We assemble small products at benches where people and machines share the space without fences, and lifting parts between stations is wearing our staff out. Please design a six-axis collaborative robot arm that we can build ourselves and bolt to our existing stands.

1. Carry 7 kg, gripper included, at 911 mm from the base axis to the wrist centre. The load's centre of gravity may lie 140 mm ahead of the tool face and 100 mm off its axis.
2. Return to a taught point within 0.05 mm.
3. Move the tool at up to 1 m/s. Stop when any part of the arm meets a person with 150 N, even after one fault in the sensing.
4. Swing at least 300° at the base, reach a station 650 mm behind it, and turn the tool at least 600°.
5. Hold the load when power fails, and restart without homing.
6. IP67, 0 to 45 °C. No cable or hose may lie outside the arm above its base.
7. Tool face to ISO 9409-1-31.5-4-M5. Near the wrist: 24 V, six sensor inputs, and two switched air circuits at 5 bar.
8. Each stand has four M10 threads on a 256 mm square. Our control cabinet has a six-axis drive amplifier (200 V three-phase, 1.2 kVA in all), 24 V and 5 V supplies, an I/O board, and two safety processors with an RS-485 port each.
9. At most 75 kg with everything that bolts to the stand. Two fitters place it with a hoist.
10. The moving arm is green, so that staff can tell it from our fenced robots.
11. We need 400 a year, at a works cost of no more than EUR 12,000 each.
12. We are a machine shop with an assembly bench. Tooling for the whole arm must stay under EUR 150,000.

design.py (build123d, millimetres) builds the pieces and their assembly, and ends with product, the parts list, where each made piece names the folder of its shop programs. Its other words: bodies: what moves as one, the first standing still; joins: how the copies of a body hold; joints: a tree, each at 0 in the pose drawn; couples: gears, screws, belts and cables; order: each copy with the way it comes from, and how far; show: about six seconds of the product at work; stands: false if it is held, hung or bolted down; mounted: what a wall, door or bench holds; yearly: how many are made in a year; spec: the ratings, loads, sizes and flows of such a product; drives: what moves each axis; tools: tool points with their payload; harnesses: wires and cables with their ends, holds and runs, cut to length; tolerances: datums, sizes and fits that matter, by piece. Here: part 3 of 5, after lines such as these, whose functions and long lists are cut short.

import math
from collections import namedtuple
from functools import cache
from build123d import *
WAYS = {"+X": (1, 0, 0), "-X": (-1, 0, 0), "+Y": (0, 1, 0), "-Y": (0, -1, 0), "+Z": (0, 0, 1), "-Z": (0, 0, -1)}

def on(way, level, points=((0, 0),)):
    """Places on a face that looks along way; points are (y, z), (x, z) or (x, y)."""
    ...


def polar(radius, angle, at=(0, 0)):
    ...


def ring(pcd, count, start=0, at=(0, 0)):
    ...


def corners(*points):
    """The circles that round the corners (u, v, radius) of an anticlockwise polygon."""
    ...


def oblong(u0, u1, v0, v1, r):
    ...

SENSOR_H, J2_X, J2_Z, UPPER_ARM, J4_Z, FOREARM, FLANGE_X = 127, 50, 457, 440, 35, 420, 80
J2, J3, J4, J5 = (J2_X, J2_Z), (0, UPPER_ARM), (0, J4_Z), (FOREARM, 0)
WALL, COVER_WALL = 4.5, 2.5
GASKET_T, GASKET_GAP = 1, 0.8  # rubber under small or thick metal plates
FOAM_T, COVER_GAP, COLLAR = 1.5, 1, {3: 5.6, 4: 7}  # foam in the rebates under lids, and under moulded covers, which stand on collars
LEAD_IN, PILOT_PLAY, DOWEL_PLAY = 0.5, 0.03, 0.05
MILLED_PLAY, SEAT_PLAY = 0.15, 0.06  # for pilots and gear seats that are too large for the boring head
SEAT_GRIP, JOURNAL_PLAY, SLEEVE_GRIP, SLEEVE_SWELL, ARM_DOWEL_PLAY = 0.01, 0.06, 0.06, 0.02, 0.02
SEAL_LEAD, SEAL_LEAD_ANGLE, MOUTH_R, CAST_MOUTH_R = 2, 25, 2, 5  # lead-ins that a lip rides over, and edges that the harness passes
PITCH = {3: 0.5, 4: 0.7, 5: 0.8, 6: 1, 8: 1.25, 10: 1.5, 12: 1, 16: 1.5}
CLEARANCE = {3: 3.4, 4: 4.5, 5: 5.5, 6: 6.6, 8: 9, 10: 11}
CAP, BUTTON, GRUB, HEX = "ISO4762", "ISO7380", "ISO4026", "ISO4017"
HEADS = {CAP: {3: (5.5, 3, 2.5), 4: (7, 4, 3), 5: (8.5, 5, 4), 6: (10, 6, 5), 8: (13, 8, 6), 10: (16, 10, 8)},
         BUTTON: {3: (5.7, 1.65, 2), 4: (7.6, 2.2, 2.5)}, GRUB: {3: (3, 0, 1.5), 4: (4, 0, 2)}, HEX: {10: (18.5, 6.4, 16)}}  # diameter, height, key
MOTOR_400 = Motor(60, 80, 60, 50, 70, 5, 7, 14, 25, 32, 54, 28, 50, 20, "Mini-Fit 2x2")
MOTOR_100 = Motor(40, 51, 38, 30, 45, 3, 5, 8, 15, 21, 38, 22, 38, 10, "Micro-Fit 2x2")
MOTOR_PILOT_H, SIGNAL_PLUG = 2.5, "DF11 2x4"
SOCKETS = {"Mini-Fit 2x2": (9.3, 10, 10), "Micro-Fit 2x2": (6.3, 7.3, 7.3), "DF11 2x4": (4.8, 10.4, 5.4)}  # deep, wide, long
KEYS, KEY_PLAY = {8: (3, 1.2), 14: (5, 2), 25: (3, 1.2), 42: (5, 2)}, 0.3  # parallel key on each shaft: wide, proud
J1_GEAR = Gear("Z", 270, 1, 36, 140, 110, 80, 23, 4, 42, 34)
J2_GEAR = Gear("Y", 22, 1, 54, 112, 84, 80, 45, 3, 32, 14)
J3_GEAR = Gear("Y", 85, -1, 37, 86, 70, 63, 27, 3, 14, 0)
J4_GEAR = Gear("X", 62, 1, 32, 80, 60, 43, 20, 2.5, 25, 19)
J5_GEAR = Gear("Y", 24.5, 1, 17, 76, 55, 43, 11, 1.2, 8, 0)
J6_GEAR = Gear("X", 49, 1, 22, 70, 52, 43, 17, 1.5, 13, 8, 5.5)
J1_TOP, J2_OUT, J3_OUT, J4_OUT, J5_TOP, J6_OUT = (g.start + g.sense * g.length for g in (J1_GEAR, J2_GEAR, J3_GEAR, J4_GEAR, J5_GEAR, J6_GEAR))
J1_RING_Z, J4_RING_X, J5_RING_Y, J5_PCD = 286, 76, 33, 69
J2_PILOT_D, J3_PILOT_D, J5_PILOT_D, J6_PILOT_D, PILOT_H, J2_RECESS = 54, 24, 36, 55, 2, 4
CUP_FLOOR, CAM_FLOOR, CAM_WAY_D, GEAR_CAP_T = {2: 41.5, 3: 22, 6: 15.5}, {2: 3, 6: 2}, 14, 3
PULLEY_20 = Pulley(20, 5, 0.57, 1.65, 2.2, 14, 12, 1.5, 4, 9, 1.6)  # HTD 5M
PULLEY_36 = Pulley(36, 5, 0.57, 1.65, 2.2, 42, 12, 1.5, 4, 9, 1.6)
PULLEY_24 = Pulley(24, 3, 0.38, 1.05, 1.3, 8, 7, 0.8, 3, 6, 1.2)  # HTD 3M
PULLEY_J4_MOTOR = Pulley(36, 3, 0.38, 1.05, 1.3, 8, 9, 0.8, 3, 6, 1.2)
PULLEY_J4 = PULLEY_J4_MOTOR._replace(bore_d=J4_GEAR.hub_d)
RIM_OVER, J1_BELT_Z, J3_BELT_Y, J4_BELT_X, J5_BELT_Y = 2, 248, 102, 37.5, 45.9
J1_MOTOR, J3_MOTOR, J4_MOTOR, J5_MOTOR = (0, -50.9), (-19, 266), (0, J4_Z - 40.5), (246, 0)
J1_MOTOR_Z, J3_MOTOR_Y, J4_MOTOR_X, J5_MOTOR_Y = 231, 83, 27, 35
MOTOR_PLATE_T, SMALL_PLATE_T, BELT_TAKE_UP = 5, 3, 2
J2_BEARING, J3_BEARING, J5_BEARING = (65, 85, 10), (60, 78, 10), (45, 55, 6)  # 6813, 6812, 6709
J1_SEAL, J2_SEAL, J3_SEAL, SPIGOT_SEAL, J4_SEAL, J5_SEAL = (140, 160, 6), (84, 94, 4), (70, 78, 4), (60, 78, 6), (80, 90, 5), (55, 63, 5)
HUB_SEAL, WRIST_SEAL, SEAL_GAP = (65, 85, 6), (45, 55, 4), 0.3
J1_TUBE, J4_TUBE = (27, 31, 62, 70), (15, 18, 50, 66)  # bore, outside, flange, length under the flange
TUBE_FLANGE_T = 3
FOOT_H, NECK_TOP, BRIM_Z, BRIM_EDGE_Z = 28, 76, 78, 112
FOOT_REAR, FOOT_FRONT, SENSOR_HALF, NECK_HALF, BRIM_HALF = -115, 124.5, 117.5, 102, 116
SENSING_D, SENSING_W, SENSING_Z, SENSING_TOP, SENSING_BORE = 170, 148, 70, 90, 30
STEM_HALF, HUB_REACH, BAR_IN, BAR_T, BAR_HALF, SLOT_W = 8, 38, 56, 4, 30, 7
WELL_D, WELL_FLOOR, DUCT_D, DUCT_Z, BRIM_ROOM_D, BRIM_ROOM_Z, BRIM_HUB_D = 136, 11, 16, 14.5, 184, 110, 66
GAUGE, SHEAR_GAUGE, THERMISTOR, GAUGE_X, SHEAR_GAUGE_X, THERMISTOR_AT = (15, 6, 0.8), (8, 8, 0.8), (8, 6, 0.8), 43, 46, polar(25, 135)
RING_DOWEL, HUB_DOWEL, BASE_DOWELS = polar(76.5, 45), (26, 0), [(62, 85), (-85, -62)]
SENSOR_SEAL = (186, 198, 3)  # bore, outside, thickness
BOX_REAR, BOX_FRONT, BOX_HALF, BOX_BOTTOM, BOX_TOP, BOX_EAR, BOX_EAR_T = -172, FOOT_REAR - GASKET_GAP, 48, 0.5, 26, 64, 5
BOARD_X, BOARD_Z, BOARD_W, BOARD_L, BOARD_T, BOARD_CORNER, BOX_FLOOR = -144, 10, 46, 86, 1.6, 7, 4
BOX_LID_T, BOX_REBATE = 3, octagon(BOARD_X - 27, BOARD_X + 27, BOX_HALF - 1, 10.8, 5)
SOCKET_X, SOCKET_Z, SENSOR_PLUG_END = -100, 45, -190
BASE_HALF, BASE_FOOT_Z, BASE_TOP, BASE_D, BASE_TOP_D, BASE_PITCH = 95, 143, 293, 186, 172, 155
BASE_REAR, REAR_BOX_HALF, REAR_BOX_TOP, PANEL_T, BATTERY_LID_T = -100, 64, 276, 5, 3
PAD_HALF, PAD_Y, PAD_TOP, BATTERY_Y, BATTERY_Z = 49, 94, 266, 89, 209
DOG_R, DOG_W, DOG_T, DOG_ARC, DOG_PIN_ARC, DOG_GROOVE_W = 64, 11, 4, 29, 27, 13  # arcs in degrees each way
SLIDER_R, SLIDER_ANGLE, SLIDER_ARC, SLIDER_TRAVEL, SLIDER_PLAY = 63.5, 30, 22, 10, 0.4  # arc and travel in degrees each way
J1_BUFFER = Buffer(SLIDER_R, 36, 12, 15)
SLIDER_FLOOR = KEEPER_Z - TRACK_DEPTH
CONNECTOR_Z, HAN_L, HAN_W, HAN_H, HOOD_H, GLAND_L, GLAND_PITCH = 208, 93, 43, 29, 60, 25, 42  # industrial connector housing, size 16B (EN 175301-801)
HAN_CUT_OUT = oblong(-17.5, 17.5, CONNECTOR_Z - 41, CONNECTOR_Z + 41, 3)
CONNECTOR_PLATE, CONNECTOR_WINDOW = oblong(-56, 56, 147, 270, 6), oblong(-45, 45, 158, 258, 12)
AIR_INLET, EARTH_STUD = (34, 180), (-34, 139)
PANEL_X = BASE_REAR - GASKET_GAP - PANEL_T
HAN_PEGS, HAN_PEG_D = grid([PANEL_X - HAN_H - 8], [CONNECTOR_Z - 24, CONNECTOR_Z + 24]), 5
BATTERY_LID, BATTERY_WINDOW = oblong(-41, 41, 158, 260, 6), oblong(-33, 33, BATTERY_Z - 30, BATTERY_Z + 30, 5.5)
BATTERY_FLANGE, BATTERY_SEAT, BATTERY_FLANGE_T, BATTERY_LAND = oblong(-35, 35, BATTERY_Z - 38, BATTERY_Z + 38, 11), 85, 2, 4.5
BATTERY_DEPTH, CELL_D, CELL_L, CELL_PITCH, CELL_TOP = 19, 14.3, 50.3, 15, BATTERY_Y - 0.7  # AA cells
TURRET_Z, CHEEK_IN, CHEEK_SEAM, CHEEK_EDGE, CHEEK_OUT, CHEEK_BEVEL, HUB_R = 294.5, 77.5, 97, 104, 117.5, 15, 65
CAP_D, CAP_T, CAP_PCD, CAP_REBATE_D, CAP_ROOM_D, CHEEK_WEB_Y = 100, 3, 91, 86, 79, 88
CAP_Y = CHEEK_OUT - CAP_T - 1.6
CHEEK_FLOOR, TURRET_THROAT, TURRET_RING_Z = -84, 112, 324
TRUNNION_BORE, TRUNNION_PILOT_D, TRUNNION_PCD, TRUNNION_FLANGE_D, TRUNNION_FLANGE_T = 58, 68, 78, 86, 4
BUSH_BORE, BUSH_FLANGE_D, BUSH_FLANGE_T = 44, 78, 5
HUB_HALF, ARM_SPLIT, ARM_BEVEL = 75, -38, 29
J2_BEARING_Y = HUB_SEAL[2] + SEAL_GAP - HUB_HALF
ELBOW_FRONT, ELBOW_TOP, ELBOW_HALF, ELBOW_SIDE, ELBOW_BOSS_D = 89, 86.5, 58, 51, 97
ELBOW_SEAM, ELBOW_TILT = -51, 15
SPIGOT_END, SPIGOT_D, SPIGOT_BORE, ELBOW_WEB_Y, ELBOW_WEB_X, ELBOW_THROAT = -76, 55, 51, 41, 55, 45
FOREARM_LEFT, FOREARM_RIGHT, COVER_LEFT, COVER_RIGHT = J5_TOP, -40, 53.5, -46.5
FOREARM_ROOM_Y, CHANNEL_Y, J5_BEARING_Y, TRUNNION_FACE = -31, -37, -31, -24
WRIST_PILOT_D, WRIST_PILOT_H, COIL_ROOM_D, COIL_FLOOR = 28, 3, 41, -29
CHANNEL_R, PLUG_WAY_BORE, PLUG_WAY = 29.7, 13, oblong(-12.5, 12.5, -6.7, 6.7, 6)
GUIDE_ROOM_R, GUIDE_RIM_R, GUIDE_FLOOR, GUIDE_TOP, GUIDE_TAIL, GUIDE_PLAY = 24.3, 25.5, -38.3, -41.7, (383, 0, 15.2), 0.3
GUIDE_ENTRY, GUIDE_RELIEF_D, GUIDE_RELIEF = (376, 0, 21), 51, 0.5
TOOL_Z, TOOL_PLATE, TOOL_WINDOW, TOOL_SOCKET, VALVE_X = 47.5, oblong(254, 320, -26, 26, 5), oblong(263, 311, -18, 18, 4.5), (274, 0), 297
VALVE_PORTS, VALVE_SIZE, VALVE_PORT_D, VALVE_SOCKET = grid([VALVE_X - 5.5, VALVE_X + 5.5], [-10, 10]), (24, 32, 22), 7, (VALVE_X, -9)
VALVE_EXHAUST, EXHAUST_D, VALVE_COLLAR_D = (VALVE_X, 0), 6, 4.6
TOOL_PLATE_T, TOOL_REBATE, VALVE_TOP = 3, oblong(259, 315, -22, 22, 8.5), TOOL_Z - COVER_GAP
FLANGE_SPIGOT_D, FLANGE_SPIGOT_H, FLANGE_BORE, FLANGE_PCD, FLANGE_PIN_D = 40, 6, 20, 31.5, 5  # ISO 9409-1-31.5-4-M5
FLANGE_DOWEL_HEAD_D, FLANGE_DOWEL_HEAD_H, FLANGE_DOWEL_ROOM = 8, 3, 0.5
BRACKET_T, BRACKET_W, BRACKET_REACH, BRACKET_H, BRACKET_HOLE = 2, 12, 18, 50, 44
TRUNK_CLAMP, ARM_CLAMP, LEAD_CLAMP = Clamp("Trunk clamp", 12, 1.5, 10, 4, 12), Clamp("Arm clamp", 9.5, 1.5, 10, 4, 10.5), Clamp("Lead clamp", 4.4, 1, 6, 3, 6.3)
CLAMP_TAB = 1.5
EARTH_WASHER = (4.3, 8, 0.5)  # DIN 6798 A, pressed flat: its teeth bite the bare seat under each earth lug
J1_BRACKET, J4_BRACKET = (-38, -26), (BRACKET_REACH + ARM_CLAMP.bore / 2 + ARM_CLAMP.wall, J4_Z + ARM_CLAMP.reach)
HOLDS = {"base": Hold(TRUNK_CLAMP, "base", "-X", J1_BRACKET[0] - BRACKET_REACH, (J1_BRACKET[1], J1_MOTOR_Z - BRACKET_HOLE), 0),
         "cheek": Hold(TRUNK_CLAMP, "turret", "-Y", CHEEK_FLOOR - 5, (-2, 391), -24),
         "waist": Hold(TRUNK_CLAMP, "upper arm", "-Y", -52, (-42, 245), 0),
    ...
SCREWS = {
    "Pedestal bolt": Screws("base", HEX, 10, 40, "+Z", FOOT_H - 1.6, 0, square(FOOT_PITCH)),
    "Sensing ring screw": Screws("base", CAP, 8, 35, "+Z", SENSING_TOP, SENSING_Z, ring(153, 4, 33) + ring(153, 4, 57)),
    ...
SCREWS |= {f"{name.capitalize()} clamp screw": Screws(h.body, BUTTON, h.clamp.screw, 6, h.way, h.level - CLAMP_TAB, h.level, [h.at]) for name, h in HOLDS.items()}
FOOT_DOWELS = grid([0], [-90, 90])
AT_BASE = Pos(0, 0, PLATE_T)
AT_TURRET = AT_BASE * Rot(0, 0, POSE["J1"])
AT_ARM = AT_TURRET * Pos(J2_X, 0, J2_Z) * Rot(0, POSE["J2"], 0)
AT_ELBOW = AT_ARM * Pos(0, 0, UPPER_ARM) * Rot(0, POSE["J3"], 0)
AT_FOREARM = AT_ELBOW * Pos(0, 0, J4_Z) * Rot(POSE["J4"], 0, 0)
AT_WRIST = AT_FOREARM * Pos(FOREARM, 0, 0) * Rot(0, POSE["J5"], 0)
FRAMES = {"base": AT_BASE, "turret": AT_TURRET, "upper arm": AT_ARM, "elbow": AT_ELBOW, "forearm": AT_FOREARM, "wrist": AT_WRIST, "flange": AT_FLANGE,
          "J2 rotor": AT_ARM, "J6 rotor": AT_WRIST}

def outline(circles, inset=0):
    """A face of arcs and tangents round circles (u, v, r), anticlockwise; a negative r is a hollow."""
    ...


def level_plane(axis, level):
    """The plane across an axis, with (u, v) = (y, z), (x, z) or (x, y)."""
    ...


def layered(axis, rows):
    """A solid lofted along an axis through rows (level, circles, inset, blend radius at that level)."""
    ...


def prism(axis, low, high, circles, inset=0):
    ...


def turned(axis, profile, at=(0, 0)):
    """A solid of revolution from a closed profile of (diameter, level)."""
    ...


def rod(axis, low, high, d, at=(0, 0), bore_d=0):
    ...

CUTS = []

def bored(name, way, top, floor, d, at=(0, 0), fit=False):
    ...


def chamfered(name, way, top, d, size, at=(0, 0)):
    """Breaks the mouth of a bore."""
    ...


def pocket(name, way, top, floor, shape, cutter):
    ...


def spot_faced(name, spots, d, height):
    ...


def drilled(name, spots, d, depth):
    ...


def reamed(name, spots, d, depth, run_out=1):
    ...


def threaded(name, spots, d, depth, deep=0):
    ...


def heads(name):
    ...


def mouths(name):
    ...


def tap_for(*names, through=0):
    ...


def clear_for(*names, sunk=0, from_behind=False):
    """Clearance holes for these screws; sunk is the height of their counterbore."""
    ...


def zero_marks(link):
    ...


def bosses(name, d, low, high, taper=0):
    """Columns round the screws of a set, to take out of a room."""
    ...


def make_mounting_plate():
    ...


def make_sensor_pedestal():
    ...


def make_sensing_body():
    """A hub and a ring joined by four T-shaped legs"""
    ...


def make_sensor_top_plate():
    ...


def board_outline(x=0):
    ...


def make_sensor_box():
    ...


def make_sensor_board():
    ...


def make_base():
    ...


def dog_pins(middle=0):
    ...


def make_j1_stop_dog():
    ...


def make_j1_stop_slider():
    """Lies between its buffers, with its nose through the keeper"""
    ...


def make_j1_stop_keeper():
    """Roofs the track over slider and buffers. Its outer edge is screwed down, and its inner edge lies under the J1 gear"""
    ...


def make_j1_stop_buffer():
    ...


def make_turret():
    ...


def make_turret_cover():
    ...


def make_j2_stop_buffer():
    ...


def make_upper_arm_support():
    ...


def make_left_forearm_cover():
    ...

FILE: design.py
# ---------------------------------------------------------------- Turned pieces
def sleeve(bore_d, *steps, lead=LEAD_IN, recess=None, track=None, mouth=0):
    """A tube from z = 0 through steps (diameter, top), with a lead-in at each end; recess is (diameter, depth) at z = 0.

    track is the step that enters a lip seal, top first, on a long cone; mouth is a radius on both ends of the bore.
    """
    cones = [(SEAL_LEAD, SEAL_LEAD * math.tan(math.radians(SEAL_LEAD_ANGLE))) if k == track else (lead, lead) if k else (0, 0) for k in range(len(steps))]
    CUTS.append(dict(kind="sleeve", name="Turned blank", spots=[Location()], bore_d=bore_d, steps=steps, lead=lead, recess=recess, cones=cones, track=track, mouth=mouth))
    length, outside = steps[-1][1], [(steps[0][0] - 2 * lead, 0)]
    for (d, top), low, (run, drop) in zip(steps, [lead] + [step[1] for step in steps], cones):
        outside += [(d, low), (d, top - run)] + [(d - 2 * drop, top)] * (run > 0)
    if mouth:
        inside = [(bore_d, length), (bore_d, 0)]
    else:
        d, depth = recess or (bore_d, 0)
        inside = [(bore_d + 2 * lead, length), (bore_d, length - lead), (bore_d, depth + lead), (bore_d + 2 * lead, depth)] + [(d, depth), (d, lead), (d + 2 * lead, 0)] * (depth > 0)
    with BuildPart() as tube:
        add(turned("Z", outside + inside))
        if mouth:
            fillet(tube.edges().filter_by(GeomType.CIRCLE).group_by(SortBy.RADIUS)[0], mouth)
    return tube.part


def make_j2_trunnion():
    """Seal and bearing share one plain journal, so the arm may lie 1 mm off either way along J2"""
    pilot, end = (TRUNNION_FLANGE_T - CHEEK_FLOOR + y for y in (-CHEEK_IN, J2_BEARING_Y + J2_BEARING[2] + 1.2))
    holes = [(x - J2_X, J2_Z - z) for x, z in SCREWS["J2 trunnion screw"].points]
    with BuildPart() as trunnion:
        add(sleeve(TRUNNION_BORE, (TRUNNION_FLANGE_D, TRUNNION_FLANGE_T), (TRUNNION_PILOT_D - MILLED_PLAY, pilot), (J2_BEARING[0] - JOURNAL_PLAY, end), track=2, mouth=MOUTH_R))
        drilled("Screw holes", on("-Z", 0, holes), CLEARANCE[4], TRUNNION_FLANGE_T + 0.2)
    return trunnion.part


def make_j3_sleeve():
    """Pressed on the elbow's spigot, which swells it to size, as the track of the seal and the journal of the bearing"""
    return sleeve(SPIGOT_D, (J3_BEARING[0] - JOURNAL_PLAY - SLEEVE_SWELL, SEAL_LEAD - SPIGOT_END - ELBOW_HALF), track=0)


def make_j2_centring_bush():
    """Goes through the left cheek into the gear's output once the arm hangs in the fork"""
    holes = [(x - J2_X, z - J2_Z) for x, z in SCREWS["J2 output screw"].points]
    with BuildPart() as bush:
        add(sleeve(BUSH_BORE, (BUSH_FLANGE_D, BUSH_FLANGE_T), (J2_PILOT_D - PILOT_PLAY, BUSH_FLANGE_T + CHEEK_WEB_Y - J2_OUT + J2_RECESS - 0.5)))
        drilled("Screw holes", on("-Z", 0, holes), CLEARANCE[6], BUSH_FLANGE_T + 0.2)
    return bush.part


def j5_trunnion_blank():
    length = TRUNNION_FACE - CHANNEL_Y
    return sleeve(PLUG_WAY_BORE, (J5_BEARING[0] - JOURNAL_PLAY, length), (WRIST_PILOT_D - JOURNAL_PLAY, length + WRIST_PILOT_H), recess=(COIL_ROOM_D, COIL_FLOOR - CHANNEL_Y), track=0)


def make_j5_trunnion():
    """A cup that carries the seal and the bearing, with the coil of the J6 lead inside"""
    screws, clamp = SCREWS["J5 trunnion screw"], SCREWS["Wrist clamp screw"]
    seats = on("-Z", screws.head - CHANNEL_Y, screws.points)
    with BuildPart() as trunnion:
        add(j5_trunnion_blank())
        pocket("Way for the plugs", "-Z", COIL_FLOOR - CHANNEL_Y, screws.face - CHANNEL_Y + WRIST_PILOT_H + 0.5, PLUG_WAY, 8)
        spot_faced("Screw seats", seats, 6, screws.head - COIL_FLOOR)
        drilled("Screw holes", seats, CLEARANCE[3], screws.face - screws.head + 0.2)
        threaded("Thread for the clamp", on("-Z", COIL_FLOOR - CHANNEL_Y, [(x, -z) for x, z in clamp.points]), 3, screws.face - COIL_FLOOR + 1)
    return trunnion.part


def coil_guide_outline(r):
    """A drop that fills the channel round J5, so that it cannot turn."""
    x, z, tail_r = GUIDE_TAIL
    return [(x, z, tail_r - GUIDE_PLAY), (*J5, r)]


def make_j5_coil_guide():
    """Keeps the outer turn of the J6 lead off the bearing, the casting and the cover's flank; the cover's gasket holds it down"""
    x, z, tail_r = GUIDE_TAIL
    with BuildPart() as guide:
        add([prism("Y", CHANNEL_Y, FOREARM_RIGHT, coil_guide_outline(CHANNEL_R - GUIDE_PLAY)), prism("Y", FOREARM_RIGHT, GUIDE_TOP, coil_guide_outline(GUIDE_RIM_R))])
        pocket("Room for the coil", "-Y", GUIDE_TOP, GUIDE_FLOOR, [(x - tail_r, z, 10), (*J5, GUIDE_ROOM_R)], 10)
        pocket("Entry", "-Y", GUIDE_TOP, GUIDE_FLOOR, [GUIDE_ENTRY], 10)
        bored("Mouth of the cup", "-Y", GUIDE_FLOOR, CHANNEL_Y + 0.5, COIL_ROOM_D - 0.5, J5)
        chamfered("Mouth of the cup", "-Y", GUIDE_FLOOR, COIL_ROOM_D - 0.5, LEAD_IN, J5)
        bored("Relief over the turning rings", "+Y", CHANNEL_Y, CHANNEL_Y - GUIDE_RELIEF, GUIDE_RELIEF_D, J5)
    return guide.part


def guide_tube(bore_d, d, flange_d, length, holes):
    with BuildPart() as tube:
        add(sleeve(bore_d, (flange_d, TUBE_FLANGE_T), (d, TUBE_FLANGE_T + length)))
        drilled("Screw holes", on("-Z", 0, holes), CLEARANCE[4], TUBE_FLANGE_T + 0.2)
    return tube.part


def make_j1_guide_tube():
    return guide_tube(*J1_TUBE, SCREWS["J1 tube screw"].points)


def make_j4_guide_tube():
    return guide_tube(*J4_TUBE, SCREWS["J4 tube screw"].points)


def tip_d(pulley):
    return round(pulley.teeth * pulley.pitch / math.pi - 2 * pulley.cord, 2)


def belt_line(pulley):
    return (pulley.width + pulley.rim_t) / 2


def pulley_blank(pulley):
    return sleeve(pulley.bore_d, (tip_d(pulley) + 2 * RIM_OVER, pulley.rim_t), (tip_d(pulley), pulley.width), lead=0.3)


def keyway(bore_d, low, high):
    width, proud = KEYS[bore_d]
    with Locations((bore_d / 2 + proud + KEY_PLAY, 0, low)):
        Box(width, width, high - low, align=(Align.MAX, Align.CENTER, Align.MIN), mode=Mode.SUBTRACT)


def toothed_pulley(pulley):
    """One rim only: the two pulleys of a belt have theirs on opposite sides."""
    root = tip_d(pulley) / 2 - pulley.groove_depth + pulley.groove_r
    with BuildPart() as wheel:
        add(pulley_blank(pulley))
        with BuildSketch(Plane.XY.offset(pulley.rim_t)):
            with PolarLocations(root + 2, pulley.teeth, 180 / pulley.teeth):
                SlotCenterToCenter(4, 2 * pulley.groove_r)
        extrude(amount=pulley.width, mode=Mode.SUBTRACT)
        keyway(pulley.bore_d, 0, pulley.width)
        threaded("Set screw", on("-X", -tip_d(pulley) / 2, [(0, belt_line(pulley))]), pulley.grub, (tip_d(pulley) - pulley.bore_d) / 2 + 2)
    return wheel.part


def make_motor_pulley():
    return toothed_pulley(PULLEY_20)


def make_j1_pulley():
    return toothed_pulley(PULLEY_36)

def make_wrist_pulley():
    return toothed_pulley(PULLEY_24)


def make_j4_motor_pulley():
    return toothed_pulley(PULLEY_J4_MOTOR)


def make_j4_pulley():
    return toothed_pulley(PULLEY_J4)


# ---------------------------------------------------------------- Plates, gaskets and brackets
def flat_plate(axis, level, thickness, shape, screws=(), windows=(), slotted=None):
    """Cut sheet: an outline with windows and clearance holes; slotted is the way in which the holes are drawn out."""
    with BuildPart() as plate:
        with BuildSketch(level_plane(axis, level)):
            add(outline(shape))
            for window in windows:
                add(outline(window), mode=Mode.SUBTRACT)
            for s in (SCREWS[name] for name in screws):
                with Locations(*s.points):
                    if slotted is None:
                        Circle(CLEARANCE[s.d] / 2, mode=Mode.SUBTRACT)
                    else:
                        SlotCenterToCenter(BELT_TAKE_UP, CLEARANCE[s.d], rotation=slotted, mode=Mode.SUBTRACT)
        extrude(amount=thickness, dir=WAYS["+" + axis])
    return plate.part


def make_sensor_box_lid():
    return flat_plate("Z", BOX_TOP, BOX_LID_T, oblong(BOX_REAR, BOX_FRONT, -BOX_HALF, BOX_HALF, 4), ["Sensor lid screw"])


def connector_plate_blank():
    return flat_plate("X", PANEL_X, PANEL_T, CONNECTOR_PLATE, windows=[HAN_CUT_OUT])


def make_connector_plate():
    with BuildPart() as plate:
        add(connector_plate_blank())
        clear_for("Connector plate screw")
        tap_for("Connector screw", through=PANEL_T)
        threaded("Plate earth screw", on("-X", PANEL_X, SCREWS["Plate earth screw"].points), 4, PANEL_T + 2 * PITCH[4])
        threaded("Air inlet", on("-X", PANEL_X, [AIR_INLET]), 12, PANEL_T + 2)
    return plate.part


def make_battery_lid():
    return flat_plate("Y", BATTERY_Y, BATTERY_LID_T, BATTERY_LID, ["Battery lid screw"])


def make_j2_cap():
    return flat_plate("Y", CAP_Y, CAP_T, [(*J2, CAP_D / 2)], ["J2 cap screw"])


def tool_holes(socket_d):
    return [[(*p, VALVE_PORT_D / 2 + 0.3)] for p in VALVE_PORTS] + [[(*VALVE_EXHAUST, EXHAUST_D / 2 + 0.3)], [(*TOOL_SOCKET, socket_d / 2)]]


def make_tool_plate():
    return flat_plate("Z", TOOL_Z, TOOL_PLATE_T, TOOL_PLATE, ["Tool plate screw", "Valve screw"], tool_holes(12.4))


def motor_plate(blank, motor, at, screws, thickness):
    s = SCREWS[screws[0]]
    with BuildPart() as plate:
        add(blank)
        bored("Motor pilot", s.way, s.face, s.face + thickness + 0.5, motor.pilot_d, at, fit=True)
        tap_for(*screws, through=thickness)
    return plate.part


def rough_pilot(motor, at):
    return [[(*at, motor.pilot_d / 2 - 1)]]


def j1_plate_blank():
    shape = corners((-32, -82, 5), (32, -82, 5), (32, -68, 5), (50, -62, 8), (68, -39, 6), (65, -28, 6), (56, -19, 5),
                    (-58, -19, 6), (-68, -39, 6), (-50, -62, 8), (-32, -68, 5))
    return flat_plate("Z", J1_MOTOR_Z, MOTOR_PLATE_T, shape, ["J1 plate screw"], rough_pilot(MOTOR_400, J1_MOTOR), 90)


def make_j1_motor_plate():
    return motor_plate(j1_plate_blank(), MOTOR_400, J1_MOTOR, ["J1 motor screw", "Base bracket screw"], MOTOR_PLATE_T)


def j3_plate_outline():
    x, z = J3_MOTOR
    return corners((x - 15, z - 41.8, 4), (x - 8.5, z - 41.8, 4), (x - 5, z - 33.5, 4), (x + 6, z - 33.5, 4), (x + 9.5, z - 42.5, 4), (x + 19, z - 42.5, 4),
                   (x + 30, z - 30, 5), (x + 30, z + 47.5, 5), (x - 30, z + 47.5, 5), (x - 30, z - 27, 5))


def j3_plate_blank():
    return flat_plate("Y", J3_MOTOR_Y, MOTOR_PLATE_T, j3_plate_outline(), ["J3 plate screw"], rough_pilot(MOTOR_400, J3_MOTOR), 90)


def make_j3_motor_plate():
    return motor_plate(j3_plate_blank(), MOTOR_400, J3_MOTOR, ["J3 motor screw"], MOTOR_PLATE_T)


def j4_plate_blank():
    shape = corners((-22, -27, 4), (22, -27, 4), (35, -13, 4), (35, 12, 4), (31, 53, 4), (17, 53, 4), (17, 17, 4), (-24, 17, 4), (-35, 11, 4), (-35, -13, 4))
    return flat_plate("X", J4_MOTOR_X, SMALL_PLATE_T, shape, ["J4 plate screw"], rough_pilot(MOTOR_100, J4_MOTOR), 90)


def make_j4_motor_plate():
    return motor_plate(j4_plate_blank(), MOTOR_100, J4_MOTOR, ["J4 motor screw", "Elbow bracket screw"], SMALL_PLATE_T)


def j5_plate_outline():
    return oblong(J5_MOTOR[0] - 34, J5_MOTOR[0] + 34, -22, 22, 4)


def j5_plate_blank():
    return flat_plate("Y", J5_MOTOR_Y, SMALL_PLATE_T, j5_plate_outline(), ["J5 plate screw"], rough_pilot(MOTOR_100, J5_MOTOR), 0)


def make_j5_motor_plate():
    return motor_plate(j5_plate_blank(), MOTOR_100, J5_MOTOR, ["J5 motor screw"], SMALL_PLATE_T)


def seam_gasket(part, screws, level=0, more=()):
    """Follows the face that a part has at the seam under these screws"""
    seam = Plane(mouths(screws)[0])
    faces = [f for f in part.faces().filter_by(seam) if abs(seam.to_local_coords(f.center()).Z - level) < 1e-3]
    with BuildPart() as gasket:
        extrude(Pos(seam.z_dir * -level) * max(faces, key=lambda f: f.area), amount=FOAM_T, dir=seam.z_dir)
        add([mouth * rod("Z", 0, FOAM_T, COLLAR[SCREWS[screws].d] + 0.2) for mouth in mouths(screws) + list(more)], mode=Mode.SUBTRACT)
    return gasket.part


def make_turret_gasket():
    return seam_gasket(make_turret(), "Turret cover screw")


def make_arm_gasket():
    return seam_gasket(make_upper_arm_support(), "Right arm cover screw")


def make_elbow_gasket():
    rim = [(39, -59.6, 8), (ELBOW_SIDE - 0.2, -45, 12), (ELBOW_SIDE - 0.2, 66, 5), (37, 75, 6)]
    window = [(35, -53.5, 3), (35, -32, 3), (ELBOW_SIDE - WALL, -28, 3), (ELBOW_SIDE - WALL, 52, 3), (35, 56, 3), (35, 70, 3)]
    rim, window = (corners(*half, *[(-y, z, r) for y, z, r in half[::-1]]) for half in (rim, window))
    return flat_plate("X", ELBOW_SEAM - FOAM_T, FOAM_T, rim, windows=[window] + [[(*p, COLLAR[3] / 2 + 0.1)] for p in SCREWS["Elbow cover screw"].points])


def make_forearm_gasket():
    return seam_gasket(make_left_forearm_cover(), "Left forearm cover screw", COVER_GAP, mouths("Nose screw"))


def rebate_gasket(axis, top, rebate, opening):
    """Foam in a rebate, so that the lid is screwed down on metal"""
    with BuildPart() as gasket:
        with BuildSketch(level_plane(axis, top - COVER_GAP)):
            add(rebate)
            add(opening, mode=Mode.SUBTRACT)
        extrude(amount=FOAM_T, dir=WAYS["+" + axis])
    return gasket.part


def make_sensor_lid_gasket():
    return rebate_gasket("Z", BOX_TOP, outline(BOX_REBATE), outline(board_outline(BOARD_X), -1.2))


def make_sensor_box_gasket():
    return flat_plate("X", FOOT_REAR - GASKET_T, GASKET_T, oblong(-BOX_EAR, BOX_EAR, BOX_BOTTOM, BOX_TOP, 2), ["Sensor box screw"], [[(0, DUCT_Z, DUCT_D / 2)]])


def make_connector_gasket():
    return flat_plate("X", BASE_REAR - GASKET_T, GASKET_T, CONNECTOR_PLATE, ["Connector plate screw"], [CONNECTOR_WINDOW])


def make_battery_gasket():
    return rebate_gasket("Y", BATTERY_Y, outline(BATTERY_FLANGE, -BATTERY_LAND), outline(BATTERY_FLANGE))


def make_j2_cap_gasket():
    return rebate_gasket("Y", CAP_Y, outline([(*J2, CAP_REBATE_D / 2)]), outline([(*J2, CAP_ROOM_D / 2)]))


def make_tool_plate_gasket():
    """Also seals the valve block's face round its ports"""
    return flat_plate("Z", VALVE_TOP, FOAM_T, TOOL_REBATE, windows=tool_holes(19) + [[(*p, VALVE_COLLAR_D / 2 + 0.1)] for p in SCREWS["Valve screw"].points])


def make_sensor_seal():
    """Closes the gap under the brim, and is too soft to take load from the gauges"""
    bore, d, thickness = SENSOR_SEAL
    return flat_plate("Z", NECK_TOP, thickness, [(0, 0, d / 2)], windows=[[(0, 0, bore / 2)]])


def make_cable_bracket():
    """An angle whose upright leg takes a cable clamp"""
    with BuildPart() as bracket:
        with BuildSketch(Plane.XZ) as section:
            inner = BRACKET_REACH - BRACKET_T
            Polygon((-BRACKET_W / 2, 0), (BRACKET_REACH, 0), (BRACKET_REACH, BRACKET_H), (inner, BRACKET_H), (inner, BRACKET_T), (-BRACKET_W / 2, BRACKET_T), align=None)
            fillet(section.vertices().sort_by_distance((BRACKET_REACH, 0))[0], 2 * BRACKET_T)
            fillet(section.vertices().sort_by_distance((inner, BRACKET_T))[0], BRACKET_T)
        extrude(amount=BRACKET_W / 2, both=True)
        Hole(CLEARANCE[4] / 2)
        threaded("Thread for the clamp", on("+X", BRACKET_REACH, [(0, BRACKET_HOLE)]), 4, BRACKET_T + 2 * PITCH[4])
    return bracket.part


# ---------------------------------------------------------------- Bought motors: flange on z = 0, shaft up, socket toward +x
def motor_end(m):
    return -(m.stator_l + m.brake_l + m.encoder_l)


def motor_sockets(m):
    """The 600 V power plug and the low-voltage plug for brake and encoder stand apart, each with the middle of its mouth."""
    middle, apart = -m.stator_l - m.brake_l / 2, m.brake_l / 4 + 0.5
    return [(plug, (m.body_d / 2 - 0.5, 0, middle + s * apart)) for plug, s in ((m.plug, 1), (SIGNAL_PLUG, -1)) if m.plug in SOCKETS]


def make_stator(m):
    bore, gap = m.shaft_d + 0.06, m.rotor_d + 0.8
    with BuildPart() as stator:
        with BuildSketch():
            Rectangle(m.frame, m.frame)
            Circle(m.corner_d / 2, mode=Mode.INTERSECT)
            with Locations(*ring(m.pcd, 4, 45)):
                Circle(CLEARANCE[m.screw] / 2, mode=Mode.SUBTRACT)
        extrude(amount=-m.flange_t)
        add([rod("Z", 0, MOTOR_PILOT_H, m.pilot_d - PILOT_PLAY), rod("Z", -m.stator_l, -m.flange_t, m.body_d - 0.2)])
        add([rod("Z", -m.stator_l, MOTOR_PILOT_H, bore), rod("Z", 5 - m.stator_l, -7, gap)], mode=Mode.SUBTRACT)
    return stator.part


def shaft_key(d, low, high):
    width, proud = KEYS[d]
    with Locations((d / 2 + proud, 0, (low + high) / 2)):
        Box(width, width - 0.02, high - low - 1, align=(Align.MAX, Align.CENTER, Align.CENTER))


def make_rotor(m):
    brake, encoder = -m.stator_l - m.brake_l / 2, motor_end(m) + m.encoder_l / 2
    with BuildPart() as rotor:
        add(rod("Z", encoder, m.shaft_l, m.shaft_d))
        add([rod("Z", 5.2 - m.stator_l, -7.2, m.rotor_d), rod("Z", brake - 1.5, brake + 1.5, m.body_d - 19), rod("Z", encoder, encoder + 1, m.encoder_d - 14)])
        shaft_key(m.shaft_d, MOTOR_PILOT_H + 1, m.shaft_l)
        threaded("Shaft end", on("+Z", m.shaft_l), m.screw, 2.5 * m.screw)
    return rotor.part


def make_brake(m):
    middle = -m.stator_l - m.brake_l / 2
    with BuildPart() as brake:
        add(rod("Z", -m.stator_l - m.brake_l, -m.stator_l, m.body_d - 0.2, bore_d=m.shaft_d + 1))
        add(rod("Z", middle - 1.8, middle + 1.8, m.body_d - 18), mode=Mode.SUBTRACT)
        for plug, mouth in motor_sockets(m):
            with Locations(mouth):
                Box(2 * SOCKETS[plug][0], *SOCKETS[plug][1:], mode=Mode.SUBTRACT)
    return brake.part


def make_encoder(m):
    end, top = motor_end(m), motor_end(m) + m.encoder_l
    return turned("Z", [(0, end), (m.encoder_d - 5, end), (m.encoder_d - 1, end + 2), (m.encoder_d - 1, top), (m.encoder_d - 8, top), (m.encoder_d - 8, end + 3), (0, end + 3)])


def motor_at(way, level, at, socket):
    return Plane(on(way, level, [at])[0].position, x_dir=WAYS[socket], z_dir=WAYS[way]).location


# ---------------------------------------------------------------- Bought strain wave gears
# The gear maker builds the housings to this arm's bolt circles: round a long cup set at J2 (size 32, 42 long), and round short ones at J3 (size 25, 17 long),
# J5 and J6 (size 17, 12.5 long). Each unit comes greased, all but J2 and J6 with sealed bearings on an input shaft of their own, and J6 with its output seal
def gear_body(g, profile, at=(0, 0)):
    """A ring of a gear unit; levels count from the face where its circular spline is screwed on."""
    return turned(g.axis, [(d, g.start + g.sense * t) for d, t in profile], at)


def raceway(g, play=0.04):
    r = g.roller + play
    return [(g.race_d + 0.5 - 2 * r, g.race_at), (g.race_d + 0.5, g.race_at - r), (g.race_d + 0.5 + 2 * r, g.race_at), (g.race_d + 0.5, g.race_at + r)]


def make_crossed_rollers(g, at=(0, 0)):
    return gear_body(g, raceway(g, 0), at)


def gear_ring(g, profile, at, taps=(), clears=(), sunk=0):
    with BuildPart() as part:
        add(gear_body(g, profile, at))
        add(gear_body(g, raceway(g), at), mode=Mode.SUBTRACT)
        tap_for(*taps)
        clear_for(*clears)
        for name in clears if sunk else ():
            spot_faced(name, heads(name), 5.8, sunk)
    return part.part


def cup_housing(g, seal, at, throat, **holes):
    end, teeth = g.length - 1, g.pitch_d + 0.3
    mouth = [(seal[1], end), (seal[1], end - seal[2]), (g.race_d + 1, end - seal[2])] if seal else [(g.race_d + 1, end)]
    step = g.race_at - g.roller - 2
    return gear_ring(g, [(throat, 0), (g.outer_d - PILOT_PLAY, 0), (g.outer_d - PILOT_PLAY, end), *mouth, (g.race_d + 1, step), (teeth, step), (teeth, g.wall), (throat, g.wall)], at, **holes)


def cup_output(g, pilot_d, at, floor, pilot_h=PILOT_H, **holes):
    """A pilot of negative height is a recess. A cam on a motor's shaft is screwed on through the middle."""
    back, end, way_d = g.race_at - g.roller - 1, g.length + pilot_h, CAM_WAY_D if g.bore_d else 0
    pilot = [(pilot_d - 1, end), (pilot_d - PILOT_PLAY, end - LEAD_IN), (pilot_d - PILOT_PLAY, g.length)] if pilot_h > 0 else [(pilot_d, end), (pilot_d, g.length)]
    cup = [(g.pitch_d, back), (g.pitch_d, g.wall + 1), (g.pitch_d - 1.2, g.wall + 1), (g.pitch_d - 1.2, floor)]
    return gear_ring(g, [(way_d, end), *pilot, (g.race_d, g.length), (g.race_d, back), *cup, (way_d, floor)], at, **holes)


def hat_inner(g, plate_t, at, **holes):
    end, teeth, throat = g.length - plate_t - 0.4, g.pitch_d + 0.3, g.hub_d + 0.06
    return gear_ring(g, [(throat, 0), (g.race_d - PILOT_PLAY, 0), (g.race_d - PILOT_PLAY, end), (teeth, end), (teeth, g.wall), (throat, g.wall)], at, **holes)


def hat_outer(g, plate_t, ring_level, at, **holes):
    back, plate, throat, d = abs(ring_level - g.start), g.length - plate_t, g.hub_d + 0.06, g.outer_d - PILOT_PLAY
    tube = [(g.pitch_d, plate), (g.pitch_d, 4), (g.pitch_d - 1.2, 4), (g.pitch_d - 1.2, plate)]
    return gear_ring(g, [(throat, g.length), (d, g.length), (d, back), (g.race_d + 1, back), (g.race_d + 1, plate), *tube, (throat, plate)], at, **holes)


def make_wave_generator(g, low, high, key_l):
    """Cam and keyed input shaft along z."""
    with BuildPart() as cam:
        add([rod("Z", low, high, g.hub_d, bore_d=g.bore_d), rod("Z", g.wall + 0.2, 11, g.pitch_d - 1.3, bore_d=g.bore_d)])
        shaft_key(g.hub_d, low, low + key_l)
    return cam.part


def make_motor_cam(g, m, floor_t):
    """A cam on a motor's key; one screw draws the floor of its hub against the shaft's end."""
    with BuildPart() as cam:
        add([rod("Z", g.wall + 0.2, m.shaft_l + floor_t, g.hub_d, bore_d=CLEARANCE[m.screw]), rod("Z", g.wall + 0.2, 11, g.pitch_d - 1.3)])
        add(rod("Z", 0, m.shaft_l, g.bore_d), mode=Mode.SUBTRACT)
        keyway(g.bore_d, 0, m.shaft_l)
    return cam.part


def make_j1_flexspline():
    with BuildPart() as part:
        add(hat_outer(J1_GEAR, 9, J1_RING_Z, (0, 0), taps=["J1 tube screw"], clears=["J1 output screw", "J1 dog screw"]))
        reamed("Dowel holes", on("-Z", J1_RING_Z, dog_pins(180 + SLIDER_ANGLE)), 4, 10 - DOG_T)
    return part.part


def make_j5_circular_spline():
    with BuildPart() as part:
        add(hat_inner(J5_GEAR, 2, (0, 0), taps=["J5 output screw"]))
        d = J5_PILOT_D - PILOT_PLAY
        add(gear_body(J5_GEAR, [(0, 0), (d, 0), (d, LEAD_IN - PILOT_H), (d - 2 * LEAD_IN, -PILOT_H), (0, -PILOT_H)]))
        add(gear_body(J5_GEAR, [(J5_GEAR.race_d - 1.4, 0), (J5_GEAR.race_d, 0), (J5_GEAR.race_d, SEAL_LEAD)]), mode=Mode.SUBTRACT)  # leads the seal's lip on
    return part.part


def make_j6_circular_spline():
    with BuildPart() as part:
        add(cup_housing(J6_GEAR, None, (0, 0), MOTOR_100.pilot_d, taps=["J6 motor screw"], clears=["J6 gear screw"], sunk=8))
        add(rod("X", J6_GEAR.start - PILOT_H, J6_GEAR.start, J6_PILOT_D - PILOT_PLAY, bore_d=MOTOR_100.corner_d + 0.6))
        zero_marks("J6 gear")
    return part.part


def make_j6_flexspline():
    with BuildPart() as part:
        add(cup_output(J6_GEAR, FLANGE_BORE, (0, 0), CUP_FLOOR[6], taps=["Flange screw"]))
        bored("Dowel hole", "+X", J6_OUT, J6_OUT - FLANGE_DOWEL_HEAD_H - FLANGE_DOWEL_ROOM, FLANGE_DOWEL_HEAD_D, (0, FLANGE_PCD / 2), fit=True)
    return part.part


def make_belt(first, second, a, b, axis, level):
    """Drawn without its teeth, on the pulleys' tips"""
    path = [(*a, tip_d(first) / 2), (*b, tip_d(second) / 2)]
    with BuildPart() as belt:
        with BuildSketch(level_plane(axis, level)):
            add(outline(path, -first.belt_t))
            add(outline(path), mode=Mode.SUBTRACT)
        extrude(amount=first.belt_w / 2, both=True)
    return belt.part


# ---------------------------------------------------------------- Standard parts
def shoulder_d(size):
    return 0.68 * size[0] + 0.32 * size[1]


def ball_row(size, play=0):
    """The balls, as one ridge that ties the two rings together along their axis"""
    d, middle, r = shoulder_d(size), size[2] / 2, size[2] / 4 + play
    return turned("Z", [(d, middle - r), (d + 2 * r, middle), (d, middle + r)])


def make_inner_ring(size):
    return rod("Z", 0, size[2], shoulder_d(size), bore_d=size[0]) + ball_row(size)


def make_outer_ring(size):
    return rod("Z", 0, size[2], size[1], bore_d=shoulder_d(size) + 0.1) - ball_row(size, 0.08)


def make_lip_seal(size):
    bore, d, w = size
    middle, lip = (bore + d) / 2, bore - 0.3
    return turned("Z", [(d, 0), (d, -w), (middle + 1, -w), (middle, -w / 2), (middle - 1, -w), (lip, -w), (lip, 1 - w), (bore + 1, 0)])


@cache
def screw(standard, d, length):
    head_d, head_h, key = HEADS[standard][d]
    head = {CAP: [(head_d, 0), (head_d, 0.9 * head_h), (0.9 * head_d, head_h)], GRUB: [], HEX: [(key - 0.1, 0), (head_d, 1), (head_d, head_h - 1), (key - 0.1, head_h)],
            BUTTON: [(head_d, 0), (head_d, 0.15 * head_h), (0.9 * head_d, 0.4 * head_h), (0.42 * head_d, head_h)]}[standard]
    with BuildPart() as part:
        add(turned("Z", [(0, -length), (0.78 * d, -length), (d, 0.12 * d - length), (d, 0), *head, (0, head_h)]))
        with BuildSketch(Plane.XY.offset(head_h)):
            RegularPolygon(key / 2, 6, major_radius=False)
        if standard == HEX:
            extrude(amount=-head_h - length, mode=Mode.INTERSECT)
        else:
            extrude(amount=-0.55 * (head_h or min(d, 0.7 * length)), mode=Mode.SUBTRACT)
    return part.part


def make_washer(bore_d, d, thickness):
    return rod("Z", 0, thickness, d, bore_d=bore_d)


def make_dowel(d, length):
    return turned("Z", [(0, 0), (0.8 * d, 0), (d, 0.1 * d), (d, length - 0.1 * d), (0.8 * d, length), (0, length)])


def make_diamond_pin(shank_d, shank_l, d, height):
    """Its head stands on z = 0 and bears on two lands along x, so that it sets the angle and leaves the centring to a pilot."""
    with BuildPart() as pin:
        add(turned("Z", [(0, -shank_l), (shank_d - 2 * LEAD_IN, -shank_l), (shank_d, LEAD_IN - shank_l), (shank_d, 0),
                         (d, 0), (d, height - LEAD_IN), (d - 2 * LEAD_IN, height), (0, height)]))
        with BuildSketch():
            Circle(d)
            Polygon((0.75 * d, 0), (0, 0.4 * d), (-0.75 * d, 0), (0, -0.4 * d), align=None, mode=Mode.SUBTRACT)
        extrude(amount=height, mode=Mode.SUBTRACT)
    return pin.part


def make_disc(d, thickness):
    return turned("Z", [(0, 0), (d - 1, 0), (d, 0.5), (d, thickness - 0.5), (d - 1, thickness), (0, thickness)])


def make_clamp(c):
    """A cushioned loop along y, beside a tab that is screwed down at the origin."""
    r, half = c.bore / 2 + c.wall, c.width / 2
    with BuildPart() as clamp:
        add([prism("Z", 0, CLAMP_TAB, oblong(-half, c.reach, -half, half, 0.2)), rod("Y", -half, half, 2 * r - 0.02, (c.reach, r))])
        add([rod("Y", -half, half, c.bore, (c.reach, r)), rod("Z", 0, CLAMP_TAB, CLEARANCE[c.screw])], mode=Mode.SUBTRACT)
    return clamp.part


def make_carrier(length, width, thickness):
    return prism("Z", 0, thickness, oblong(-length / 2, length / 2, -width / 2, width / 2, 0.5))


def make_cell():
    return turned("Z", [(0, 0), (CELL_D, 0), (CELL_D, CELL_L - 1.2), (5, CELL_L - 1.2), (5, CELL_L), (0, CELL_L)])


# ---------------------------------------------------------------- Bought electrics and pneumatics
def make_battery_box():
    with BuildPart() as box:
        add([prism("Y", BATTERY_SEAT, BATTERY_SEAT + BATTERY_FLANGE_T, BATTERY_FLANGE, 0.3), prism("Y", BATTERY_Y - BATTERY_DEPTH, CELL_TOP, BATTERY_WINDOW, 0.2)])
        clear_for("Battery box screw")
        half = 1.5 * CELL_PITCH + CELL_D / 2 + 0.2
        add(prism("Y", CELL_TOP - CELL_D, BATTERY_Y, oblong(-half, half, BATTERY_Z - CELL_L / 2 - 0.15, BATTERY_Z + CELL_L / 2 + 0.15, 0.2)), mode=Mode.SUBTRACT)
    return box.part


def han_outline(length=HAN_L):
    return oblong(-HAN_W / 2, HAN_W / 2, CONNECTOR_Z - length / 2, CONNECTOR_Z + length / 2, 5)


def make_main_socket():
    """Bulkhead housing, size 16B, with its insert and two locking levers."""
    with BuildPart() as socket:
        add([prism("X", PANEL_X - 5, PANEL_X, han_outline(HAN_L + 20)), prism("X", PANEL_X - HAN_H, PANEL_X, han_outline()), prism("X", PANEL_X, BASE_REAR + 4, HAN_CUT_OUT, 0.5)])
        clear_for("Connector screw")
        for s in (1, -1):
            grip = (PANEL_X - HAN_H - 2, CONNECTOR_Z + s * (HAN_L / 2 + 15))
            lever = [(PANEL_X - 12, CONNECTOR_Z + s * 26, 6), (*grip, 5), (*HAN_PEGS[s > 0], 5)][::s]
            for side in (1, -1):
                add([prism("Y", side * (HAN_W / 2 + 0.05), side * (HAN_W / 2 + 2.5), lever), rod("Y", 0, side * (HAN_W / 2 + 4), 6, lever[::s][0][:2])])
            add(rod("Y", -HAN_W / 2 - 1, HAN_W / 2 + 1, 9, grip))
        add([rod("Y", -HAN_W, HAN_W, HAN_PEG_D + 0.1, at) for at in HAN_PEGS], mode=Mode.SUBTRACT)
    return socket.part


def make_main_plug():
    seat = PANEL_X - HAN_H
    end = seat - HOOD_H
    with BuildPart() as hood:
        add(layered("X", [(end, han_outline(HAN_L - 13), 0, 3), (seat - 14, han_outline(), 0), (seat, han_outline(), 0)]))
        add([rod("Y", -HAN_W / 2 - 0.55, HAN_W / 2 + 0.55, HAN_PEG_D, at) for at in HAN_PEGS])  # the levers snap over these
        for z in (CONNECTOR_Z - GLAND_PITCH / 2, CONNECTOR_Z + GLAND_PITCH / 2):
            add(turned("X", [(0, end), (24, end), (24, end - GLAND_L + 5), (17, end - GLAND_L), (0, end - GLAND_L)], (0, z)))
            for x in (end, end - 11):
                with BuildSketch(Plane.YZ.offset(x)), Locations((0, z)):
                    RegularPolygon(13.5, 6, major_radius=False)
                extrude(amount=-7)
    return hood.part


def panel_part(thread, inside, *steps, bore=0):
    """A socket or fitting: its thread goes down from z = 0, its steps (diameter, top) go up."""
    levels = [0] + [top for _, top in steps]
    return turned("Z", [(bore, -inside), (thread, -inside), (thread, 0), *[p for (d, top), low in zip(steps, levels) for p in ((d, low), (d, top))], (bore, levels[-1])])


def make_panel_nut(thread, across, height):
    with BuildPart() as nut:
        with BuildSketch():
            RegularPolygon(across / 2, 6, major_radius=False)
            Circle(thread / 2, mode=Mode.SUBTRACT)
        extrude(amount=-height)
    return nut.part


def make_sensor_plug():
    length = SOCKET_X - SENSOR_PLUG_END
    return turned("Z", [(0, 20), (17, 20), (17, 8), (26, 8), (26, 30), (22, 32), (22, 54), (24, 54), (24, 68), (13, length - 8), (11, length), (0, length)])


def make_valve_block():
    top, (length, width, height) = TOOL_Z, VALVE_SIZE
    with BuildPart() as valves:
        add(prism("Z", top - height, VALVE_TOP, oblong(VALVE_X - length / 2, VALVE_X + length / 2, -width / 2, width / 2, 3)))
        add(bosses("Valve screw", VALVE_COLLAR_D, VALVE_TOP, top))  # these bear on the plate, and set the foam's squeeze
        add([rod("Z", VALVE_TOP, top + 6.5, VALVE_PORT_D, port, bore_d=4) for port in VALVE_PORTS])
        add(rod("Z", VALVE_TOP, top + 4.5, EXHAUST_D, VALVE_EXHAUST))  # silencer: the valves vent outside the sealed arm
        add(rod("Z", top - height, top, 4, VALVE_PORTS[-1]), mode=Mode.SUBTRACT)  # the way that is open at rest
        tap_for("Valve screw")
        with Locations((*VALVE_SOCKET, top - height)):
            Box(8.2, 4.8, 10, mode=Mode.SUBTRACT)  # socket for a JST PH 3
    return valves.part


# ---------------------------------------------------------------- Places
def screws_of(name):
    s = SCREWS[name]
    return [FRAMES[s.body] * spot * screw(s.standard, s.d, s.length) for spot in heads(name)]


def put(frame, way, level, at=(0, 0)):
    return frame * on(way, level, [at])[0]


def pulley_at(pulley, way, level, at, key):
    return motor_at(way, level, at, key) * Pos(0, 0, -belt_line(pulley))


def grub_in(place, pulley):
    """The set screw that keeps a keyed pulley from walking; it is as long as it is thick, and ends below the grooves."""
    return put(place, "-X", -pulley.bore_d / 2 - pulley.grub, (0, belt_line(pulley))) * screw(GRUB, pulley.grub, pulley.grub)


def clamp_at(name):
    h = HOLDS[name]
    reach = level_plane(h.way[1], 0).from_local_coords(polar(1, h.turn))
    return FRAMES[h.body] * Plane(on(h.way, h.level, [h.at])[0].position, x_dir=reach, z_dir=WAYS[h.way]).location


def holds_of(clamp):
    return [name for name, h in HOLDS.items() if h.clamp == clamp]


def clamps_of(clamp):
    piece = make_clamp(clamp)
    return [clamp_at(name) * piece for name in holds_of(clamp)]


MOTORS = {1: AT_BASE * motor_at("+Z", J1_MOTOR_Z, J1_MOTOR, "-X"), 2: AT_ARM * motor_at("+Y", J2_GEAR.start, (0, 0), "+Z"),
          3: AT_ARM * motor_at("+Y", J3_MOTOR_Y, J3_MOTOR, "-Z"), 4: AT_ELBOW * motor_at("+X", J4_MOTOR_X, J4_MOTOR, "+Y"),
          5: AT_FOREARM * motor_at("+Y", J5_MOTOR_Y, J5_MOTOR, "+X"), 6: AT_WRIST * motor_at("+X", J6_GEAR.start, (0, 0), "-Y")}
CAMS = {1: AT_BASE * motor_at("+Z", J1_GEAR.start, (0, 0), "+X"), 2: MOTORS[2],
        3: AT_ARM * motor_at("-Y", J3_GEAR.start, J3, "-Z"), 4: AT_ELBOW * motor_at("+X", J4_GEAR.start, J4, "-Z"),
        5: AT_FOREARM * motor_at("-Y", J5_GEAR.start + 14.2, J5, "-Z"), 6: MOTORS[6]}
MOTOR_PULLEYS = [AT_BASE * pulley_at(PULLEY_20, "+Z", J1_BELT_Z, J1_MOTOR, "-X"), AT_ARM * pulley_at(PULLEY_20, "-Y", J3_BELT_Y, J3_MOTOR, "-Z"),
                 AT_ARM * pulley_at(PULLEY_20, "+Y", J3_BELT_Y, J3, "-Z")]
J1_PULLEY = AT_BASE * pulley_at(PULLEY_36, "-Z", J1_BELT_Z, (0, 0), "+X")
WRIST_PULLEYS = [AT_FOREARM * pulley_at(PULLEY_24, "-Y", J5_BELT_Y, J5_MOTOR, "+X"), AT_FOREARM * pulley_at(PULLEY_24, "+Y", J5_BELT_Y, J5, "-Z")]
J4_MOTOR_PULLEY, J4_PULLEY = AT_ELBOW * pulley_at(PULLEY_J4_MOTOR, "+X", J4_BELT_X, J4_MOTOR, "+Y"), AT_ELBOW * pulley_at(PULLEY_J4, "-X", J4_BELT_X, J4, "-Z")
BRACKETS = [AT_BASE * motor_at("-Z", J1_MOTOR_Z, J1_BRACKET, "-X"), AT_ELBOW * motor_at("-X", J4_MOTOR_X, J4_BRACKET, "-Y")]
# Both gauges of a half bridge lie at one radius, mirrored about the stem's middle, so the heat that flows along the stem and the thrust of a warm hub cancel in it.
# Under each stem they lie along its two edges and read sideways bending (Fx, Fy, Mz); on its flank they cross at 45 degrees and read shear (Fz, Mx, My).
# 100 N m about J1 gives 40 microstrain, 150 N gives 4.5 sideways and 2.6 upright, and a hub 1 K warmer than the ring 0.02.
# A thermistor on the hub lets each channel take out what bonding errors leave of that, and the drift of the gauge factor
GAUGES = [AT_BASE * Rot(0, 0, 90 * leg) * place for leg in range(4)
          for place in (motor_at("-Z", SENSING_Z, (GAUGE_X, 0), "+Y"), motor_at("+Y", STEM_HALF, (SHEAR_GAUGE_X, (SENSING_Z + SENSING_TOP) / 2), "+X"))]
GAUGE_COPIES = [f"{kind} gauge-{leg + 1}" for leg in range(4) for kind in ("Strain", "Shear")]
HUB_THERMISTOR = put(AT_BASE, "-Z", SENSING_Z, THERMISTOR_AT)
CELLS = [AT_BASE * Pos((k - 1.5) * CELL_PITCH, CELL_TOP - CELL_D / 2, BATTERY_Z) * Rot(180 * k, 0, 0) * Pos(0, 0, -CELL_L / 2) for k in range(4)]
SENSOR_SOCKET = put(AT_BASE, "-X", SOCKET_X, (0, SOCKET_Z))
SLIDER = put(AT_BASE, "+Z", SLIDER_FLOOR) * Rot(0, 0, SLIDER_ANGLE)

if __name__ == "__main__":
    small_stator, small_rotor, small_brake, small_encoder = (make(MOTOR_100) for make in (make_stator, make_rotor, make_brake, make_encoder))
    motor_pulley, wrist_pulley, cable_bracket = make_motor_pulley(), make_wrist_pulley(), make_cable_bracket()
    j1_buffer, j2_buffer, earth_washer = make_j1_stop_buffer(), make_j2_stop_buffer(), make_washer(*EARTH_WASHER)
    arm_gasket, forearm_gasket, gauge, shear_gauge = make_arm_gasket(), make_forearm_gasket(), make_carrier(*GAUGE), make_carrier(*SHEAR_GAUGE)
    assembly = Compound(children=[
        AT_BASE * make_mounting_plate(),  # Mounting plate-1
        AT_BASE * make_sensor_pedestal(),  # Sensor pedestal-1
        *[put(AT_BASE, "+Z", -10, at) * make_dowel(8, 20) for at in FOOT_DOWELS],  # Foot dowel
        *[put(AT_BASE, "+Z", SENSOR_H - 12, at) * make_dowel(8, 20) for at in BASE_DOWELS],  # Foot dowel
        AT_BASE * make_sensing_body(),  # Sensing body-1
        *[put(AT_BASE, "+Z", z - 8, at) * make_dowel(5, 14) for z, at in ((SENSING_Z, RING_DOWEL), (SENSING_TOP, HUB_DOWEL))],  # Sensor dowel
        *[place * gauge for place in GAUGES[::2]],  # Strain gauge
        *[place * shear_gauge for place in GAUGES[1::2]],  # Shear gauge
        HUB_THERMISTOR * make_carrier(*THERMISTOR),  # Hub thermistor-1
        AT_BASE * make_sensor_seal(),  # Sensor seal-1
        AT_BASE * make_sensor_top_plate(),  # Sensor top plate-1
        AT_BASE * make_sensor_box(),  # Sensor box-1
        AT_BASE * make_sensor_box_gasket(),  # Sensor box gasket-1
        AT_BASE * Pos(BOARD_X, 0, BOARD_Z) * make_sensor_board(),  # Sensor board-1
        AT_BASE * make_sensor_lid_gasket(),  # Sensor lid gasket-1
        AT_BASE * make_sensor_box_lid(),  # Sensor box lid-1
        SENSOR_SOCKET * panel_part(16, 9, (22, 5), (17, 20)),  # Sensor socket-1
        SENSOR_SOCKET * make_sensor_plug(),  # Sensor plug-1
        AT_BASE * make_base(),  # Base-1
        AT_BASE * make_connector_gasket(),  # Connector gasket-1
        AT_BASE * make_connector_plate(),  # Connector plate-1
        AT_BASE * make_main_socket(),  # Main socket-1
        AT_BASE * make_main_plug(),  # Main plug-1
        put(AT_BASE, "-X", PANEL_X, AIR_INLET) * panel_part(12, 14, (16, 5), (12.5, 16), bore=4),  # Air inlet-1
        AT_BASE * make_battery_box(),  # Battery box-1
        *[place * make_cell() for place in CELLS],  # Cell
        AT_BASE * make_battery_gasket(),  # Battery gasket-1
        AT_BASE * make_battery_lid(),  # Battery lid-1
        MOTORS[1] * make_stator(MOTOR_400),  # J1 motor stator-1
        MOTORS[1] * make_rotor(MOTOR_400),  # J1 motor rotor-1
        MOTORS[1] * make_brake(MOTOR_400),  # J1 brake-1
        MOTORS[1] * make_encoder(MOTOR_400),  # J1 encoder-1
        AT_BASE * make_j1_motor_plate(),  # J1 motor plate-1
        *[place * motor_pulley for place in MOTOR_PULLEYS],  # Motor pulley
        J1_PULLEY * make_j1_pulley(),  # J1 pulley-1
        *[grub_in(place, PULLEY_20) for place in MOTOR_PULLEYS],  # Pulley set screw
        grub_in(J1_PULLEY, PULLEY_36),  # Pulley set screw-4
        AT_BASE * make_belt(PULLEY_20, PULLEY_36, J1_MOTOR, (0, 0), "Z", J1_BELT_Z),  # J1 belt-1
        AT_BASE * hat_inner(J1_GEAR, 9, (0, 0), taps=["J1 deck screw"]),  # J1 circular spline-1
        AT_BASE * make_crossed_rollers(J1_GEAR),  # J1 crossed roller bearing-1
        AT_TURRET * make_j1_flexspline(),  # J1 flexspline-1
        CAMS[1] * make_wave_generator(J1_GEAR, -30, 35, 16),  # J1 wave generator-1
        put(AT_BASE, "+Z", BASE_TOP) * make_lip_seal(J1_SEAL),  # J1 lip seal-1
        AT_TURRET * Rot(0, 0, SLIDER_ANGLE) * motor_at("-Z", J1_RING_Z, (0, 0), "-X") * make_j1_stop_dog(),  # J1 stop dog-1
        *[put(AT_TURRET, "+Z", J1_RING_Z - DOG_T, at) * make_dowel(4, 10) for at in dog_pins(180 + SLIDER_ANGLE)],  # Small dowel
        SLIDER * make_j1_stop_slider(),  # J1 stop slider-1
        *[SLIDER * Rot(0, 0, s * (SLIDER_ARC + J1_BUFFER.arc / 2)) * j1_buffer for s in (-1, 1)],  # J1 stop buffer
        AT_BASE * make_j1_stop_keeper(),  # J1 stop keeper-1
        put(AT_TURRET, "-Z", J1_TOP + TUBE_FLANGE_T) * make_j1_guide_tube(),  # J1 guide tube-1
        *[place * cable_bracket for place in BRACKETS],  # Cable bracket
        *clamps_of(TRUNK_CLAMP),  # Trunk clamp
        *clamps_of(ARM_CLAMP),  # Arm clamp
        *clamps_of(LEAD_CLAMP),  # Lead clamp
        AT_TURRET * make_turret(),  # Turret-1
        AT_TURRET * make_turret_gasket(),  # Turret gasket-1
        AT_TURRET * make_turret_cover(),  # Turret cover-1
        AT_TURRET * make_j2_cap_gasket(),  # J2 cap gasket-1
        AT_TURRET * make_j2_cap(),  # J2 cap-1
        put(AT_TURRET, "-Y", CHEEK_WEB_Y + BUSH_FLANGE_T, J2) * make_j2_centring_bush(),  # J2 centring bush-1
        put(AT_TURRET, "+Y", CHEEK_FLOOR - TRUNNION_FLANGE_T, J2) * make_j2_trunnion(),  # J2 trunnion-1
        put(AT_TURRET, "+Y", J2_BEARING_Y, J2) * make_inner_ring(J2_BEARING),  # J2 bearing inner ring-1
        put(AT_ARM, "+Y", J2_BEARING_Y) * make_outer_ring(J2_BEARING),  # J2 bearing outer ring-1
        put(AT_ARM, "-Y", -HUB_HALF) * make_lip_seal(HUB_SEAL),  # Hub lip seal-1
